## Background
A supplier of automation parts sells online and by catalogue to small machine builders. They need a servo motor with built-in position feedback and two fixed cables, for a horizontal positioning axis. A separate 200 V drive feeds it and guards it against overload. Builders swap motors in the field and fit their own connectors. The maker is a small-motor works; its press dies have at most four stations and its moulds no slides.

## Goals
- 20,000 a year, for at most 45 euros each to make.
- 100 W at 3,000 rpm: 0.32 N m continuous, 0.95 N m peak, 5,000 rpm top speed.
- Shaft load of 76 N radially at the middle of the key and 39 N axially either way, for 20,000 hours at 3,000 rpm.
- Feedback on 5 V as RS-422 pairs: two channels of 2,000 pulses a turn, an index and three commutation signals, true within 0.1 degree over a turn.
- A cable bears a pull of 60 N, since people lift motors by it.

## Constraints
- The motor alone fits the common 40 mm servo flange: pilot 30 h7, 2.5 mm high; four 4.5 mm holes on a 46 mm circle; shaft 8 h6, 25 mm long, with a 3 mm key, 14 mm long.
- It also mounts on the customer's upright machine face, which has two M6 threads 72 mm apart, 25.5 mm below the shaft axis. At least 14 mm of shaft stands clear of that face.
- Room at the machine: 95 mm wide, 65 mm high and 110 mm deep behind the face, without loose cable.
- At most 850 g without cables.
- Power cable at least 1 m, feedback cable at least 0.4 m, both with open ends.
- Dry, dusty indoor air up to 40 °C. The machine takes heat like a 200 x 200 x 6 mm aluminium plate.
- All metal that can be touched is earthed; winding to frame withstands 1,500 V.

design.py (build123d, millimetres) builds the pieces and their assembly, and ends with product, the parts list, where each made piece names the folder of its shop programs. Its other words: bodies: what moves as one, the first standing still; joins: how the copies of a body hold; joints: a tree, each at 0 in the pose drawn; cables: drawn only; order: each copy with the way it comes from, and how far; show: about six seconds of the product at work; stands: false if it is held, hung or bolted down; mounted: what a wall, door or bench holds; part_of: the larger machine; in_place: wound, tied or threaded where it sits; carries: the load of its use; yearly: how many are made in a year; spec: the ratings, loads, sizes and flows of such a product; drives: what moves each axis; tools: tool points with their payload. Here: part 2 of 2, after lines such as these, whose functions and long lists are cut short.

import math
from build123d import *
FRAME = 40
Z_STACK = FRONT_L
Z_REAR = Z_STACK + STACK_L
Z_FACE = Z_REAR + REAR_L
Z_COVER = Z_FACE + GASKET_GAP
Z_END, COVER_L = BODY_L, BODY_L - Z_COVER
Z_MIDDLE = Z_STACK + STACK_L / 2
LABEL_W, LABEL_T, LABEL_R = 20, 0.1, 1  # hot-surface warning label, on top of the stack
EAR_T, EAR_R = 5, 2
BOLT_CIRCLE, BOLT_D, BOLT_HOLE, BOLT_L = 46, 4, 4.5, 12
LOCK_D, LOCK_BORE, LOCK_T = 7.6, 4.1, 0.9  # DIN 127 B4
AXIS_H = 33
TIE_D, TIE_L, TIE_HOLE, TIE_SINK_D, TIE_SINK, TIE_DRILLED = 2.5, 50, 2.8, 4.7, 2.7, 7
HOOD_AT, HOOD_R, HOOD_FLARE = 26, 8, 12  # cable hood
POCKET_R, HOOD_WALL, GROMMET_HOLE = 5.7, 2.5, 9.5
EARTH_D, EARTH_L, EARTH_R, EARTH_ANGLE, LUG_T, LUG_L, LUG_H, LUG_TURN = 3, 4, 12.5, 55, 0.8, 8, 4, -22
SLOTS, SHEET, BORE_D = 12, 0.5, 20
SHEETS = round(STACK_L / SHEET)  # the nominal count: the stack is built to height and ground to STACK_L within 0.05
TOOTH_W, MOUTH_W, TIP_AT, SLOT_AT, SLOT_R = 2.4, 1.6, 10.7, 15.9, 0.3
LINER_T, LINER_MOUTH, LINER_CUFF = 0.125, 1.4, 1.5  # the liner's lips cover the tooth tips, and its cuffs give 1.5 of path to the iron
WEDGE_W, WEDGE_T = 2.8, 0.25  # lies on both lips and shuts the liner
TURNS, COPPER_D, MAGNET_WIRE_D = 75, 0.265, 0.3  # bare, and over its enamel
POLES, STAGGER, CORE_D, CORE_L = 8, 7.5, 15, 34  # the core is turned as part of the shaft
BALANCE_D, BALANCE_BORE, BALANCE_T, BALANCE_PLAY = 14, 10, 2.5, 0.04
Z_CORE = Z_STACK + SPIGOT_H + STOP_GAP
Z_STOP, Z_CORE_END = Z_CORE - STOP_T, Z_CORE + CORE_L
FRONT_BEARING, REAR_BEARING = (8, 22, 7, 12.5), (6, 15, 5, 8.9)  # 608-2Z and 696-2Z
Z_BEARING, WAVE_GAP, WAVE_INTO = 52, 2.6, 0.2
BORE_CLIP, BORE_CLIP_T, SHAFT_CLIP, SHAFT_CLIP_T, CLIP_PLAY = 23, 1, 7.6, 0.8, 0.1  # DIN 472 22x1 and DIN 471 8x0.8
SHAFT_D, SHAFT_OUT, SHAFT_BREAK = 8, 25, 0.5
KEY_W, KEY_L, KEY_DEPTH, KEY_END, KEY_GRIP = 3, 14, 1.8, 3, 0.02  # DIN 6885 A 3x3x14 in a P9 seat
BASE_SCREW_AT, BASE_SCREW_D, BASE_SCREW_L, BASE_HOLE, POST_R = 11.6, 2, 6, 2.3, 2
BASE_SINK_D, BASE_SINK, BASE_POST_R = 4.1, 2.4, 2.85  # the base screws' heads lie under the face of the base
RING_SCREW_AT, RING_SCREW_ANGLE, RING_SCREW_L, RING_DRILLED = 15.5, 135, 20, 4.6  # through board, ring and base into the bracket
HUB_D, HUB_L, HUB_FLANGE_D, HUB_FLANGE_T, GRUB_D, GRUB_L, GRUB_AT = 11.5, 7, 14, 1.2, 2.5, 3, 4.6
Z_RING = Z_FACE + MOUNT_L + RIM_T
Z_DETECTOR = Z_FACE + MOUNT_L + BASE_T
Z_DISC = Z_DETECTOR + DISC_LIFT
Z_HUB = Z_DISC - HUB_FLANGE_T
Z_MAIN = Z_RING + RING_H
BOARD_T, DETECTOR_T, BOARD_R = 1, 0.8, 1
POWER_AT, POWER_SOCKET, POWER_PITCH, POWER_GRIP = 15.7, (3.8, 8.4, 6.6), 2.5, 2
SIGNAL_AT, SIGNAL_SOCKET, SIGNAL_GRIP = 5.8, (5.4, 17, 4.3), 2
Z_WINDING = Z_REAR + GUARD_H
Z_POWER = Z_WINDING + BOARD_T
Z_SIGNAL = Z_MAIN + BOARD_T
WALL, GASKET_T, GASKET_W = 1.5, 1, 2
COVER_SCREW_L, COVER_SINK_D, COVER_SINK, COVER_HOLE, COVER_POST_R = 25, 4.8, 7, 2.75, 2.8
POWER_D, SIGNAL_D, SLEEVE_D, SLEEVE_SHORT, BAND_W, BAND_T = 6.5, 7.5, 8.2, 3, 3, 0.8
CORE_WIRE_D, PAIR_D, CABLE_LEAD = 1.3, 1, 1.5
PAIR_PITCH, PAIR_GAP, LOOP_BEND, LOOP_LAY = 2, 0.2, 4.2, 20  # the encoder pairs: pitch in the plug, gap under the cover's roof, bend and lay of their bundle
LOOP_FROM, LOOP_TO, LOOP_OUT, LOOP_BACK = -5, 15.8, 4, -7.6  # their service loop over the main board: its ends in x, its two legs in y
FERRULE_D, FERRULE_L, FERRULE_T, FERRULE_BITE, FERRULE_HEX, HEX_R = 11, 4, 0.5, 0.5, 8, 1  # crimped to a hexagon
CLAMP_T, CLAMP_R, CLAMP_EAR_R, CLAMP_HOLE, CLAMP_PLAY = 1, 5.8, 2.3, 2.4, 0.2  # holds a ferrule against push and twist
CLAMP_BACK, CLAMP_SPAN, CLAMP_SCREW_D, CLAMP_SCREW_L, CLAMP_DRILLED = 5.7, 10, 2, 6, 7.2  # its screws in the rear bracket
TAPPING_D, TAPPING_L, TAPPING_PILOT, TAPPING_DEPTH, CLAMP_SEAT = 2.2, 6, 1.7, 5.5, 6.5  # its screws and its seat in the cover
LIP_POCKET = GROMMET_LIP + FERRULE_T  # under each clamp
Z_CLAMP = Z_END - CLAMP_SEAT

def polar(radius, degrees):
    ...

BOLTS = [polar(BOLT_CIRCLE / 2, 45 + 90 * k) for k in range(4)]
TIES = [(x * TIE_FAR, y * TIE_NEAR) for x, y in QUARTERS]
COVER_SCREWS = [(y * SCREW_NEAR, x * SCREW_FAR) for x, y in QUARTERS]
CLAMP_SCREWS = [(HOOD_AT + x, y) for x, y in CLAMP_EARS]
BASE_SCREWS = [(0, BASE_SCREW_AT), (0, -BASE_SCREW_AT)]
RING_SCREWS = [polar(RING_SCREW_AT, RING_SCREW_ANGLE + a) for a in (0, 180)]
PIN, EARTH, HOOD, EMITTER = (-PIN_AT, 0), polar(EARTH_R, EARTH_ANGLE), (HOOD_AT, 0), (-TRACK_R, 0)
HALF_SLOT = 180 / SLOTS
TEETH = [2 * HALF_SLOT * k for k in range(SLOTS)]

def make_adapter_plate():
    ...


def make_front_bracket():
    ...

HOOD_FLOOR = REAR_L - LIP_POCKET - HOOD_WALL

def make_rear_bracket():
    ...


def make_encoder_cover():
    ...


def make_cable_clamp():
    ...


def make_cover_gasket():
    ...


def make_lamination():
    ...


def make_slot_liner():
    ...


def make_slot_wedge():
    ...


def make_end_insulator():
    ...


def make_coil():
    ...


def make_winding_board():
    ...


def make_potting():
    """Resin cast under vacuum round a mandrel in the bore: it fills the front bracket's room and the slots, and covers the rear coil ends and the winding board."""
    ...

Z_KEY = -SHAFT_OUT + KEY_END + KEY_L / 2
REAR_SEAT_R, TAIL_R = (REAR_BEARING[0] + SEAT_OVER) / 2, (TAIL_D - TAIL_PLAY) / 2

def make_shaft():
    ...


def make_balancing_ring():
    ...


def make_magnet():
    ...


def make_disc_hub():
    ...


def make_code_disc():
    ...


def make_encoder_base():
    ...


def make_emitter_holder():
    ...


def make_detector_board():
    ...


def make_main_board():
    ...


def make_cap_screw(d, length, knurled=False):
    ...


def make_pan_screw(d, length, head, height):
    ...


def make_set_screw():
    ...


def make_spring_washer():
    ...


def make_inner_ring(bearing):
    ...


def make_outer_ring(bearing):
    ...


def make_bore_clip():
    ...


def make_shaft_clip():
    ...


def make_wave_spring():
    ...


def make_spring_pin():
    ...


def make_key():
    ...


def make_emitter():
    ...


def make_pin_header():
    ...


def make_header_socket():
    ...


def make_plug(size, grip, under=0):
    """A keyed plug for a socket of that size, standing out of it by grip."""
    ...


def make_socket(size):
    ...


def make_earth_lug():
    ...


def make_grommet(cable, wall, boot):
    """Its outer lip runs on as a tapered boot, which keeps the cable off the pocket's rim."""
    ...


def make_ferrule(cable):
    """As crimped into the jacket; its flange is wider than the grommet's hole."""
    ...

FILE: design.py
def make_cable_tie():
    """Drawn round a thick and a thin cable, one above the other."""
    with BuildPart() as tie:
        for grow, mode in ((BAND_T, Mode.ADD), (0, Mode.SUBTRACT)):
            with BuildSketch(Plane.YZ):
                SlotOverall(SIGNAL_D + POWER_D + 2 * grow + 0.8, SIGNAL_D + 2 * grow + 0.3, rotation=90)
            extrude(amount=BAND_W / 2, both=True, mode=mode)
            if grow:
                with Locations((0, SIGNAL_D / 2 + 0.2, -POWER_D / 4)):
                    Box(BAND_W + 1.5, 3.5, 4, align=(Align.CENTER, Align.MIN, Align.CENTER))  # head
    return tie.part


def make_warning_label():
    """A triangle, on which the sign for a hot surface is printed."""
    with BuildPart() as label:
        with BuildSketch() as triangle:
            RegularPolygon(LABEL_W / math.sqrt(3), 3, rotation=90)
            fillet(triangle.vertices(), LABEL_R)
        extrude(amount=LABEL_T)
    return label.part


MOTOR = Plane(origin=(0, 0, AXIS_H), x_dir=(0, 1, 0), z_dir=(-1, 0, 0)).location


# The loose loops of the two cables, from the hood to their free ends
SIGNAL_LOOP = [(-104, 21.5, 29.5), (-112.5, 9.5, 21), (-110.5, -8.5, 15.5), (-100.5, -32, 18), (-86.5, -53, 23.5), (-65.5, -66.5, 27), (-44.5, -65, 25.5),
               (-26.5, -49, 19), (-15.5, -27, 11.5), (-11, -2, 7.5), (-10, 23.5, 10), (-9, 49, 12.5), (-17, 68, 9.5), (-32.5, 75.5, 6), (-49.5, 71, 4),
               (-59.5, 57, 4), (-58, 35.5, 4), (-47, 12, 4), (-43, -13.5, 4.5), (-50.5, -38, 4.5), (-63, -60.5, 4.5), (-76.5, -82.5, 4.5)]
POWER_LOOP = [(-34, 30.5, 30), (-26, 42.5, 23.5), (-29, 56.5, 16), (-43.5, 68, 11.5), (-68.5, 70.5, 14), (-93, 62.5, 17), (-114.5, 48, 17), (-129.5, 27.5, 17),
              (-131.5, 2, 16.5), (-121.5, -21.5, 14.5), (-104.5, -41.5, 14.5), (-85, -58.5, 17), (-64.5, -65, 19.5), (-47, -57.5, 22.5), (-38.5, -41.5, 24),
              (-41, -24.5, 19), (-51.5, -5.5, 6), (-59, 19, 5), (-69.5, 40.5, 12.5), (-84, 48, 16.5), (-99, 45, 17), (-111, 31, 13.5), (-111, 7, 9.5),
              (-101, -17, 10.5), (-84.5, -33, 13), (-62, -33.5, 14.5), (-38.5, -24, 10), (-21.5, -9, 4), (-17, 15, 4.5), (-27, 37, 11), (-46.5, 46, 18.5),
              (-70, 40, 19.5), (-88, 23.5, 12), (-98, 1, 5), (-99.5, -25, 3.5), (-92.5, -49.5, 6.5), (-73.5, -65.5, 11.5), (-49, -65.5, 14), (-27, -52.5, 12),
              (-11, -33, 7), (-4, -8.5, 4), (-4.5, 17.5, 3.5), (-12, 42.5, 3.5), (-11.5, 63.5, 3.5), (-1.5, 75.5, 3.5), (14, 77.5, 4.5), (27, 69, 4.5),
              (33, 49, 5.5), (29, 23.5, 8.5), (30.5, -1, 16), (40.5, -24, 21.5), (55, -45.5, 22)]
TIE_PLACE = Pos(-57.5, -66, 24) * Rot(30, 0, 0)


def at(z, place=(0, 0), turn=0, flip=False):
    return MOTOR * Pos(*place, z) * Rot(0, 0, turn) * Rot(180 * flip, 0, 0)


if __name__ == "__main__":
    lamination, liner, insulator, coil, magnet = make_lamination(), make_slot_liner(), make_end_insulator(), make_coil(), make_magnet()
    wedge, balancing_ring, spring_pin, spring_washer = make_slot_wedge(), make_balancing_ring(), make_spring_pin(), make_spring_washer()
    clamp, clamp_screw, tapping_screw = make_cable_clamp(), make_cap_screw(CLAMP_SCREW_D, CLAMP_SCREW_L), make_pan_screw(TAPPING_D, TAPPING_L, 4.2, 1.8)
    flange_screw, tie_screw, cover_screw = make_cap_screw(BOLT_D, BOLT_L, knurled=True), make_cap_screw(TIE_D, TIE_L), make_cap_screw(TIE_D, COVER_SCREW_L)
    base_screw, board_screw = make_cap_screw(BASE_SCREW_D, BASE_SCREW_L), make_cap_screw(BASE_SCREW_D, RING_SCREW_L)
    signal_x, signal_y, signal_z = SIGNAL_SOCKET
    signal_place = at(Z_SIGNAL + signal_z / 2, (SIGNAL_AT - signal_x / 2, 0)) * Rot(0, 90, 0)
    assembly = Compound(children=[
        Plane.YZ.location * Pos(0, AXIS_H) * make_adapter_plate(),  # Adapter plate-1
        at(0) * make_front_bracket(),  # Front bracket-1
        *[at(Z_STACK + k * SHEET) * lamination for k in range(SHEETS)],  # Lamination
        *[at(Z_STACK - LINER_CUFF, turn=tooth + HALF_SLOT) * liner for tooth in TEETH],  # Slot liner
        *[at(Z_STACK - LINER_CUFF, turn=tooth + HALF_SLOT) * Pos(TIP_AT + LINER_T, 0) * wedge for tooth in TEETH],  # Slot wedge
        at(Z_STACK, flip=True) * insulator,  # End insulator-1
        at(Z_REAR) * insulator,  # End insulator-2
        *[at(Z_MIDDLE, turn=tooth) * coil for tooth in TEETH],  # Stator coil
        at(Z_WINDING) * make_winding_board(),  # Winding board-1
        at(0) * make_potting(),  # Potting-1
        at(Z_POWER, (POWER_AT, 0)) * make_socket(POWER_SOCKET),  # Power socket-1
        at(Z_POWER, (POWER_AT, 0)) * make_plug(POWER_SOCKET, POWER_GRIP),  # Power plug-1
        *[at(z, PIN) * spring_pin for z in (Z_STACK, Z_REAR)],  # Clocking pin
        at(Z_REAR) * make_rear_bracket(),  # Rear bracket-1
        *[at(Z_FACE - TIE_SINK, place) * tie_screw for place in TIES],  # Tie screw
        at(0) * make_shaft(),  # Shaft-1
        at(Z_KEY, (0, SHAFT_D / 2 - KEY_DEPTH)) * Rot(-90, 0, 0) * make_key(),  # Key-1
        *[at(z) * balancing_ring for z in (Z_STOP - BALANCE_T, Z_CORE_END)],  # Balancing ring
        *[at(Z_CORE + row * CORE_L / 2, turn=row * STAGGER) * magnet for row in (0, 1)],  # Rotor magnet
        at(0) * make_inner_ring(FRONT_BEARING),  # Front bearing inner-1
        at(0) * make_outer_ring(FRONT_BEARING),  # Front bearing outer-1
        at(-BORE_CLIP_T) * make_bore_clip(),  # Bore circlip-1
        at(-SHAFT_CLIP_T) * make_shaft_clip(),  # Shaft circlip-1
        at(Z_BEARING) * make_inner_ring(REAR_BEARING),  # Rear bearing inner-1
        at(Z_BEARING) * make_outer_ring(REAR_BEARING),  # Rear bearing outer-1
        at(Z_BEARING + REAR_BEARING[2] - WAVE_INTO / 2) * make_wave_spring(),  # Wave spring-1
        at(Z_FACE) * make_encoder_base(),  # Encoder base-1
        *[at(Z_DETECTOR - BASE_SINK, place) * base_screw for place in BASE_SCREWS],  # Base screw
        at(Z_DETECTOR) * make_detector_board(),  # Detector board-1
        at(Z_DETECTOR + DETECTOR_T) * make_pin_header(),  # Pin header-1
        at(Z_HUB) * make_disc_hub(),  # Disc hub-1
        at(Z_DISC) * make_code_disc(),  # Code disc-1
        at(Z_HUB + GRUB_AT, (0, TAIL_R + GRUB_L)) * Rot(-90, 0, 0) * make_set_screw(),  # Set screw-1
        at(Z_RING) * make_emitter_holder(),  # Emitter holder-1
        at(Z_MAIN, EMITTER, turn=90, flip=True) * make_emitter(),  # Emitter-1
        at(Z_MAIN) * make_main_board(),  # Main board-1
        at(Z_MAIN) * make_header_socket(),  # Header socket-1
        *[at(Z_SIGNAL, place) * board_screw for place in RING_SCREWS],  # Board screw
        signal_place * make_socket((signal_z, signal_y, signal_x)),  # Signal socket-1
        signal_place * make_plug((signal_z, signal_y, signal_x), SIGNAL_GRIP),  # Signal plug-1
        at(Z_FACE, EARTH, LUG_TURN) * make_earth_lug(),  # Earth lug-1
        at(Z_FACE + LUG_T, EARTH) * make_pan_screw(EARTH_D, EARTH_L, 5.6, 2.4),  # Earth screw-1
        at(Z_REAR + HOOD_FLOOR, HOOD) * make_grommet(POWER_D, HOOD_WALL, HOOD_FLOOR + CABLE_LEAD),  # Power grommet-1
        at(Z_FACE - FERRULE_T, HOOD) * make_ferrule(POWER_D),  # Power ferrule-1
        *[at(z, HOOD) * clamp for z in (Z_FACE, Z_CLAMP - CLAMP_T)],  # Cable clamp
        *[at(Z_FACE + CLAMP_T, place) * clamp_screw for place in CLAMP_SCREWS],  # Clamp screw
        at(Z_FACE) * make_cover_gasket(),  # Cover gasket-1
        at(Z_COVER) * make_encoder_cover(),  # Encoder cover-1
        at(Z_CLAMP + LIP_POCKET + WALL, HOOD, flip=True) * make_grommet(SIGNAL_D, WALL, CLAMP_SEAT - LIP_POCKET - WALL),  # Signal grommet-1
        at(Z_CLAMP + FERRULE_T, HOOD, flip=True) * make_ferrule(SIGNAL_D),  # Signal ferrule-1
        *[at(Z_CLAMP - CLAMP_T, place, flip=True) * tapping_screw for place in CLAMP_SCREWS],  # Tapping screw
        *[at(Z_END - COVER_SINK, place) * cover_screw for place in COVER_SCREWS],  # Cover screw
        *[at(EAR_T, place, 45 + 90 * k) * spring_washer for k, place in enumerate(BOLTS)],  # Spring washer
        *[at(EAR_T + LOCK_T, place) * flange_screw for place in BOLTS],  # Flange screw
        at(Z_MIDDLE, (0, -FRAME / 2)) * Rot(90, 0, 0) * make_warning_label(),  # Warning label-1
        TIE_PLACE * make_cable_tie(),  # Cable tie-1
    ])


def copies(name, count):
    return [f"{name}-{k + 1}" for k in range(count)]


def made(name, material, finish):
    return {name: {"folder": name.lower().replace(" ", "_"), "material": material, "finish": finish}}


def bought(name, material, finish, **more):
    return {"bought": name, "material": material, "finish": finish, **more}


def put(names, way, travel=30):
    return {"put": [names] if isinstance(names, str) else names, "from": way, "travel": travel}


def spot(x, y, z):
    """A point given about the motor's axis, in the product's frame."""
    return [-z, x, AXIS_H - y]


def run(stripped, leaves, loop):
    """Way points of a cable: straight out of the hood, then on a smooth curve through its loops."""
    points = [Vector(*p) for p in (spot(*HOOD, stripped), spot(*HOOD, leaves), *loop)]
    legs = [b - a for a, b in zip(points, points[1:])]
    headings = [legs[0], legs[0], *(a.normalized() * b.length + b.normalized() * a.length for a, b in zip(legs[1:], legs[2:])), legs[-1]]
    return [["stator", list(p), list(h.normalized())] for p, h in zip(points, headings)]


def wire(d, colour, *stations):
    """A core inside the motor: stations are (point, heading) about the motor's axis."""
    return {"d": d, "finish": colour if colour == "copper" else f"{colour} plastic", "through": [["stator", spot(*p), list(Vector(-z, x, -y).normalized())] for p, (x, y, z) in stations]}


def arch(colour, start, end, rise=0):
    """A core of the power cable, from the jacket's end over a half circle down to its terminal."""
    span = math.dist(start[:2], end[:2])
    crown = ((start[0] + end[0]) / 2, (start[1] + end[1]) / 2, max(start[2], end[2]) + span / 2 + rise)
    return wire(CORE_WIRE_D, colour, (start, REARWARD), (crown, (end[0] - start[0], end[1] - start[1], 0)), (end, FORWARD))


def pair(colour, y, offset):
    """A pair of the encoder cable: from its place y in the plug up under the roof, then at its offset in the bundle round the service loop to the jacket's end."""
    low, high = Vector(PLUG_BACK, y, Z_PAIRS), Vector(PLUG_BACK, y + LOOP_OUT, Z_ROOF - PAIR_GAP - PAIR_D / 2)
    rise = high - low
    stations = [(low, OUTWARD), (low + rise / 2 + Vector(OUTWARD) * rise.length / 2, rise), (high, INWARD)]
    for start, corner, end in zip(SERVICE_LOOP, SERVICE_LOOP[1:], SERVICE_LOOP[2:]):
        before, after = (corner - start).normalized(), (end - corner).normalized()
        stations.append((corner - before * LOOP_BEND + offset, before))
        offset = offset - (before + after) * offset.dot(after)
        stations.append((corner + after * LOOP_BEND + offset, after))
    return wire(PAIR_D, colour, *stations)


FRONT, REAR, SIDE, BELOW, ABOVE = [1, 0, 0], [-1, 0, 0], [0, 1, 0], [0, 0, -1], [0, 0, 1]
REARWARD, FORWARD, INWARD, OUTWARD = (0, 0, 1), (0, 0, -1), (-1, 0, 0), (1, 0, 0)
LAMINATIONS, MAGNETS = copies("Lamination", SHEETS), copies("Rotor magnet", 2)
LINERS, WEDGES, COILS = (copies(name, SLOTS) for name in ("Slot liner", "Slot wedge", "Stator coil"))
Z_POWER_END = Z_FACE - FERRULE_T + FERRULE_L  # where the jackets are stripped
Z_SIGNAL_END = Z_CLAMP + FERRULE_T - FERRULE_L
POWER_RUN, SIGNAL_RUN = run(Z_POWER_END, Z_REAR - CABLE_LEAD, POWER_LOOP), run(Z_SIGNAL_END, Z_END + CABLE_LEAD, SIGNAL_LOOP)
_, SIGNAL_TIP, TIP_WAY = SIGNAL_RUN[-1]
SLEEVE_RUN = [*SIGNAL_RUN[-4:-1], ["stator", list(Vector(SIGNAL_TIP) - Vector(TIP_WAY) * SLEEVE_SHORT), TIP_WAY]]
Z_PLUG = Z_POWER + POWER_SOCKET[2] + POWER_GRIP
PLUG_BACK, Z_PAIRS = SIGNAL_AT + SIGNAL_SOCKET[0] / 2 + SIGNAL_GRIP, Z_SIGNAL + SIGNAL_SOCKET[2] / 2
Z_ROOF = Z_END - WALL
Z_LOOP, Z_DIP = (Z_SIGNAL + SIGNAL_SOCKET[2] + Z_ROOF) / 2, Z_SIGNAL_END - LOOP_BEND
SERVICE_LOOP = [Vector(*p) for p in ((PLUG_BACK, LOOP_OUT, Z_LOOP), (LOOP_FROM, LOOP_OUT, Z_LOOP), (LOOP_FROM, LOOP_BACK, Z_LOOP), (LOOP_TO, LOOP_BACK, Z_LOOP),
                                     (LOOP_TO, LOOP_BACK, Z_DIP), (*HOOD, Z_DIP), (*HOOD, Z_SIGNAL_END))]
BUNDLE = sorted([Vector(), *(Vector(0, *polar(PAIR_D, LOOP_LAY + 60 * k)) for k in range(6))], key=lambda offset: offset.Y)  # six pairs round one
LUG_END = (*(a + b for a, b in zip(EARTH, polar(LUG_L, LUG_TURN))), Z_FACE + LUG_H)
RATED_NM, PEAK_NM, PEAK_RPM, RADIAL_N, AXIAL_N = 0.32, 0.95, 5000, 76, 39

product = {
    "name": "AC servo motor, 40 mm frame, 100 W, on an adapter plate",
    "yearly": 20000,
    "pieces": {
        **made("Adapter plate", "mild steel S235", "blackened steel"),
        **made("Front bracket", "aluminium A380", "black paint"),
        **made("Rear bracket", "aluminium A380", "black paint"),
        **made("Lamination", "electrical steel M400-50A", "black paint"),  # only the outside of the bonded stack is painted, not each sheet
        **made("End insulator", "PPS-GF40", "beige plastic"),
        **made("Winding board", "FR4", "green plastic"),
        **made("Shaft", "steel C45", "steel"),
        **made("Balancing ring", "brass C360", "brass"),
        **made("Disc hub", "aluminium 6061-T6", "aluminium"),
        **made("Encoder base", "PPS-GF40", "dark grey plastic"),
        **made("Emitter holder", "PBT-GF30", "black plastic"),
        **made("Detector board", "FR4", "green plastic"),
        **made("Main board", "FR4", "green plastic"),
        **made("Encoder cover", "PBT-GF30 V0", "black plastic"),
        **made("Cover gasket", "rubber FKM", "black rubber"),
        **made("Cable clamp", "galvanised steel DX51D", "zinc steel"),
        "Stator coil": bought(f"enamelled copper wire {COPPER_D}, grade 2, class F, {TURNS} turns: motor stator winding 200 V 100 W", "copper", "copper", grams=3.5),
        "Slot liner": bought(f"slot liner, PEN film {LINER_T}, class F, die-cut and folded hot", "PET", "white plastic"),  # PEN, listed as PET
        "Slot wedge": bought(f"slot wedge strip, PEN film {WEDGE_T} x {WEDGE_W}, class F, cut from the reel by the inserter", "PET", "white plastic"),  # PEN, listed as PET
        "Potting": bought("epoxy casting resin for stators, filled, 1.2 W/mK, 15 kV/mm, class F", "epoxy resin", "black plastic", grams=15),
        "Rotor magnet": bought(f"sintered NdFeB ring magnet N42SH, radially oriented, nickel plated, for {POLES} poles", "steel", "nickel", grams=15),  # NdFeB, listed as steel
        "Front bearing inner": {"bought": "BEARING 608"},
        "Front bearing outer": {"bought": "BEARING 608"},
        "Rear bearing inner": {"bought": "BEARING 696"},
        "Rear bearing outer": {"bought": "BEARING 696"},
        "Bore circlip": bought("circlip DIN 472 22x1", "spring steel", "blackened steel", flexible=True),
        "Shaft circlip": bought("circlip DIN 471 8x0.8", "spring steel", "blackened steel", flexible=True),
        "Wave spring": bought("crest-to-crest wave spring for bore 15, shaft 11, strip 0.25, free length 5.2, 25 N at 2.6", "spring steel", "blackened steel", flexible=True),
        "Clocking pin": bought("spring pin ISO 8752 1.5x6", "spring steel", "blackened steel"),
        "Key": bought("parallel key DIN 6885 A 3x3x14", "steel C45", "steel"),
        "Code disc": bought("glass code disc 26 mm, 2000 lines, index and 8-pole commutation tracks, bore with a flat", "glass", "clear", grams=1.1),
        "Emitter": {"bought": "LED 3", "finish": "clear"},
        "Pin header": bought("pin header 1x9, pitch 1.27, long pins, 50 V 1 A", "brass C260", "gold", grams=0.2),
        "Header socket": bought("socket strip 1x9, pitch 1.27, 50 V 1 A", "PPS-GF40", "black plastic", grams=0.2),
        "Power socket": bought("keyed socket, 3 ways, pitch 2.5, 250 V 3 A, 155 C", "PPS-GF40", "beige plastic", grams=0.3),
        "Power plug": bought("keyed crimp plug, 3 ways, pitch 2.5, 250 V 3 A, 155 C", "PPS-GF40", "beige plastic", grams=0.3),
        "Signal socket": bought("keyed locking socket Molex Pico-Clasp 202396-1507, 15 ways, 50 V 1 A, 105 C", "PA6 V0", "beige plastic", grams=0.3),
        "Signal plug": bought("keyed locking crimp plug Molex Pico-Clasp 501330-1500, 15 ways, 50 V 1 A, 105 C", "PA6 V0", "white plastic", grams=0.3),
        "Earth lug": bought("toothed earth ring terminal M3, angled, 0.5 mm2", "copper", "tin"),
        "Power grommet": bought("cable grommet with bend relief, bore 6, for a 9.5 hole in a 2.5 wall", "rubber FKM", "black rubber"),
        "Signal grommet": bought("cable grommet with bend relief, bore 7, for a 9.5 hole in a 1.5 wall", "rubber FKM", "black rubber"),
        "Power ferrule": bought("flanged ferrule for a hexagon crimp, strain relief for cable 6.5", "brass C260", "brass"),
        "Signal ferrule": bought("flanged ferrule for a hexagon crimp, strain relief for cable 7.5", "brass C260", "brass"),
        "Cable tie": bought("cable tie 3 mm", "PA6", "black plastic", flexible=True),
        "Warning label": bought(f"hot-surface warning label ISO 7010 W017, triangle {LABEL_W}, polyester film, for 130 C", "PET", "yellow plastic"),
        # The screws inside go in with thread locker. Tie screws take 0.4 N m, the earth screw 0.5, the set screw 0.3; those on plastic 0.05 (M2) and 0.08 (M2.5).
        "Tie screw": {"bought": f"ISO4762 M{TIE_D}x{TIE_L}"},
        "Cover screw": {"bought": f"ISO4762 M{TIE_D}x{COVER_SCREW_L}"},
        "Base screw": {"bought": f"ISO4762 M{BASE_SCREW_D}x{BASE_SCREW_L}"},
        "Board screw": {"bought": f"ISO4762 M{BASE_SCREW_D}x{RING_SCREW_L}"},
        "Clamp screw": {"bought": f"ISO4762 M{CLAMP_SCREW_D}x{CLAMP_SCREW_L}"},
        "Tapping screw": {"bought": f"TAPPING {TAPPING_D}x{TAPPING_L}"},
        "Set screw": {"bought": f"ISO4026 M{GRUB_D}x{GRUB_L}"},
        "Earth screw": {"bought": f"ISO7045 M{EARTH_D}x{EARTH_L}"},
        "Flange screw": {"bought": f"ISO4762 M{BOLT_D}x{BOLT_L}", "finish": "zinc steel"},
        "Spring washer": bought("spring washer DIN 127 B4", "spring steel", "zinc steel"),
    },
    "bodies": {
        "stator": ["Adapter plate-1", "Front bracket-1"],
        "rotor": ["Shaft-1", "Key-1", *copies("Balancing ring", 2), *MAGNETS, "Front bearing inner-1", "Rear bearing inner-1",
                  "Shaft circlip-1", "Disc hub-1", "Code disc-1", "Set screw-1"],
    },
    "joins": [
        # The sheets are baked together by their bonding coat; the potting resin then bonds liners, wedges, insulators, coils and winding board.
        *[[a, b, "glue"] for a, b in zip(LAMINATIONS, LAMINATIONS[1:])],
        *[[liner, coil, "glue"] for liner, coil in zip(LINERS, COILS)],
        *[[name, "Potting-1", "glue"] for name in (*WEDGES, *COILS, *copies("End insulator", 2), "Winding board-1", "Front bracket-1")],
        *[[coil, "End insulator-2", "glue"] for coil in COILS],
        *[[coil, "Winding board-1", "solder"] for coil in COILS],
        ["End insulator-1", LAMINATIONS[0], "glue"],
        ["End insulator-2", LAMINATIONS[-1], "glue"],
        ["Winding board-1", "End insulator-2", "glue"],
        # The bonding coat insulates, so one laser seam without filler, 1 wide and 0.4 deep, runs down the groove and joins all sheets for earthing
        *[[a, b, "weld"] for a, b in zip(LAMINATIONS, LAMINATIONS[1:])],
        # Anaerobic flange sealant shuts both ends of the stack, on a land of 1.5 or more
        ["Front bracket-1", LAMINATIONS[0], "glue"],
        ["Rear bracket-1", LAMINATIONS[-1], "glue"],
        ["Power socket-1", "Winding board-1", "solder"],
        ["Power plug-1", "Power socket-1", "press"],
        ["Clocking pin-1", "Front bracket-1", "press"],
        ["Clocking pin-2", "Rear bracket-1", "press"],
        ["Front bearing outer-1", "Front bracket-1", "glue"],  # retaining compound for 180 C: the ring stays fixed when hot, and the bearing keeps its clearance
        *[[name, "Shaft-1", "press"] for name in ("Front bearing inner-1", "Rear bearing inner-1", "Key-1")],
        *[[name, "Shaft-1", "glue"] for name in (*copies("Balancing ring", 2), *MAGNETS)],  # heat-cured epoxy for 180 C
        ["Code disc-1", "Disc hub-1", "glue"],
        ["Detector board-1", "Encoder base-1", "glue"],
        ["Pin header-1", "Detector board-1", "solder"],
        ["Header socket-1", "Main board-1", "solder"],
        ["Header socket-1", "Pin header-1", "press"],
        ["Emitter-1", "Main board-1", "solder"],
        ["Signal socket-1", "Main board-1", "solder"],
        ["Signal plug-1", "Signal socket-1", "press"],
        ["Warning label-1", LAMINATIONS[SHEETS // 2], "glue"],
    ],
    "joints": [{"name": "shaft", "type": "hinge", "on": "stator", "moves": "rotor", "at": [0, 0, AXIS_H], "axis": FRONT}],
    "drives": [{"joint": "shaft", "by": [COILS[0], MAGNETS[0]], "rated": RATED_NM, "peak": PEAK_NM, "speed": PEAK_RPM * 6, "brake": False}],
    "tools": [{"on": "Shaft-1", "at": [-Z_KEY, 0, AXIS_H], "payload_kg": round(RADIAL_N / 9.81, 1)}],
    # Supply: the external drive, which holds fuses, current limit, overload cut-out and emergency stop.
    #   Power rail: three phases of 200 V PWM, 0.91 A rated, 2.8 A peak; power cable 4 x 0.5 mm2, 125 C - power plug - winding board - coils in star.
    #   Winding: 8.8 ohms a phase at 20 C, 0.35 N m an ampere when hot; class F. The winding board links the coils, each phase in a layer of its own.
    #   Heat: rated on a mounting that takes the heat of a 200 x 200 x 6 aluminium plate in air of 40 C. The 34 W lost there go along the copper and through
    #   the potting into the front bracket; the winding then reaches about 115 C, the rear bracket 105 C and the encoder, whose parts bear 105 C or more, 90 C.
    #   Earth: the power cable's fourth core, the longest, so that it is the last to go taut - earth lug - its own screw in the rear bracket.
    #   From there: rear clocking pin - the stack's weld seam - every sheet; and tie screws - front bracket.
    #   Encoder rail: 5 V, 0.2 A; shielded cable of seven pairs - signal plug - main board (line drivers, emitter) - header socket - pin header - detector board.
    #   A, B, Z, U, V and W return to the drive as RS-422 pairs in the same cable. There is no brake.
    "cables": [
        {"d": POWER_D, "finish": "#262624 rubber", "through": POWER_RUN},
        {"d": SIGNAL_D, "finish": "#2e2e2a rubber", "through": SIGNAL_RUN},
        {"d": SLEEVE_D, "finish": "#33332f rubber", "through": SLEEVE_RUN},
        *[arch(colour, (HOOD_AT - 0.7, k * 1.4, Z_POWER_END), (POWER_AT, k * POWER_PITCH, Z_PLUG)) for k, colour in ((-1, "red"), (0, "white"), (1, "black"))],
        arch("green", (HOOD_AT + 0.9, 0.7, Z_POWER_END), LUG_END, rise=0.5),
        # The pairs lie in a service loop, so that the plug is reached with the cable clamped in the lifted cover.
        *[pair(colour, k * PAIR_PITCH, offset) for k, colour, offset in zip(range(-3, 4), ("red", "blue", "green", "yellow", "brown", "grey", "white"), BUNDLE)],
    ],
    "order": [
        put("Front bracket-1", REAR),
        put("Clocking pin-1", REAR),
        {"group": "winding board", "steps": [put("Winding board-1", REAR, 10), put("Power socket-1", REAR, 10)]},
        {"group": "stator", "steps": [
            *[put(lamination, REAR, 10) for lamination in LAMINATIONS],  # stacked to height on a mandrel, baked, welded, and both end faces ground
            put("End insulator-1", FRONT, 10),
            put(LINERS, REAR, 45),  # pushed in, pinched narrow, up to the front insulator's guard; they spring open against the iron
            put("End insulator-2", REAR, 10),
            {"put": COILS, "in_place": "wound"},
            put(WEDGES, REAR, 50),
            put("@winding board", REAR, 10),
        ]},
        put("@stator", REAR, 30),
        {"put": ["Potting-1"], "in_place": "poured"},  # clamped on the bracket, with a mandrel in the bore and a cap on the rear end; then the 1500 V test
        put(["Front bearing outer-1", "Front bearing inner-1"], FRONT),
        put("Bore circlip-1", FRONT),
        {"group": "rotor", "steps": [
            put("Shaft-1", REAR),
            *[put(magnet, REAR, 65) for magnet in MAGNETS],  # glued unmagnetised; a fixture then sets the poles and their stagger
            put("Balancing ring-1", FRONT, 45),
            put("Balancing ring-2", REAR),
            put(["Rear bearing inner-1", "Rear bearing outer-1"], REAR),
        ]},
        put("@rotor", REAR, 95),  # guided between centres, with the front bearing's inner ring backed up
        put("Shaft circlip-1", FRONT),
        put("Wave spring-1", REAR),
        {"group": "rear end", "steps": [put("Rear bracket-1", REAR), put("Clocking pin-2", FRONT), put("Power grommet-1", REAR)]},
        put("@rear end", REAR, 35),
        put(copies("Tie screw", 4), REAR, 60),
        put("Power ferrule-1", REAR),  # crimped on the cable, which is drawn through the grommet from inside
        put("Cable clamp-1", REAR),
        put(copies("Clamp screw", 2), REAR),
        put("Power plug-1", REAR),
        put("Earth lug-1", REAR),
        put("Earth screw-1", REAR),
        {"group": "detector", "steps": [put("Detector board-1", REAR), put("Pin header-1", REAR)]},
        # Aligning step: the base sits by its ribs in a copy of the register, and under a camera the sensor's marks are set on the track's radius within 0.02; the glue is cured there.
        {"group": "encoder base", "steps": [put("Encoder base-1", REAR), put("@detector", REAR)]},
        put("@encoder base", REAR),
        put(copies("Base screw", 2), REAR),
        # Centring step: the hub is clamped by its own set screw on a copy of the shaft's tail, and under a camera the disc is shifted until its track runs within 0.005; the glue is cured there.
        {"group": "disc", "steps": [put("Disc hub-1", REAR), put("Set screw-1", BELOW), put("Code disc-1", REAR)]},
        put("@disc", REAR),  # down to the shaft's shoulder, which sets the gap; the screw is tightened through the ring's notch once the encoder is live and direct current holds the rotor
        put("Emitter holder-1", REAR),
        {"group": "main board", "steps": [put("Main board-1", REAR), put("Signal socket-1", REAR), put("Header socket-1", FRONT), put("Emitter-1", FRONT)]},
        put("@main board", REAR),
        put(copies("Board screw", 2), REAR),
        put("Signal plug-1", SIDE),
        put("Cover gasket-1", REAR),
        {"group": "cover", "steps": [put("Encoder cover-1", REAR), put("Signal grommet-1", REAR), put("Signal ferrule-1", FRONT), put("Cable clamp-2", FRONT),
                                     put(copies("Tapping screw", 2), FRONT)]},
        put("@cover", REAR),
        put(copies("Cover screw", 4), REAR),
        put("Warning label-1", ABOVE),
        put("Key-1", BELOW),
        put("Adapter plate-1", FRONT, 35),
        *[{"put": [f"{name}-{k + 1}"], "path": [[-BOLT_L - 3, 0, 0], [0, x, -y]]} for k, (x, y) in enumerate(BOLTS) for name in ("Spring washer", "Flange screw")],
        {"put": ["Cable tie-1"], "in_place": "tied"},
    ],
    "show": [{"move": {"shaft": 90}, "seconds": 0.8}, {"move": {"shaft": 270}, "seconds": 1}, {"move": {"shaft": -180}, "seconds": 1.4},
             {"move": {"shaft": 1080}, "seconds": 2.8, "steady": True}],
    "carries": [{"on": ["Shaft-1"], "newtons": RADIAL_N}],
    "stands": False,
    "mounted": ["Adapter plate-1"],
    "part_of": "positioning axis of a machine",
    "spec": {
        "grams": 500 + 230,
        "volts": 200, "watts": 100,
        "mates": [["Front bracket-1", f"PCD {BOLT_CIRCLE}"]],
        "loads": [{"joint": "shaft", "newton_metres": PEAK_NM}, {"on": "Shaft-1", "newtons": AXIAL_N, "way": REAR, "at": [SHAFT_OUT, 0, AXIS_H]}],
    },
}
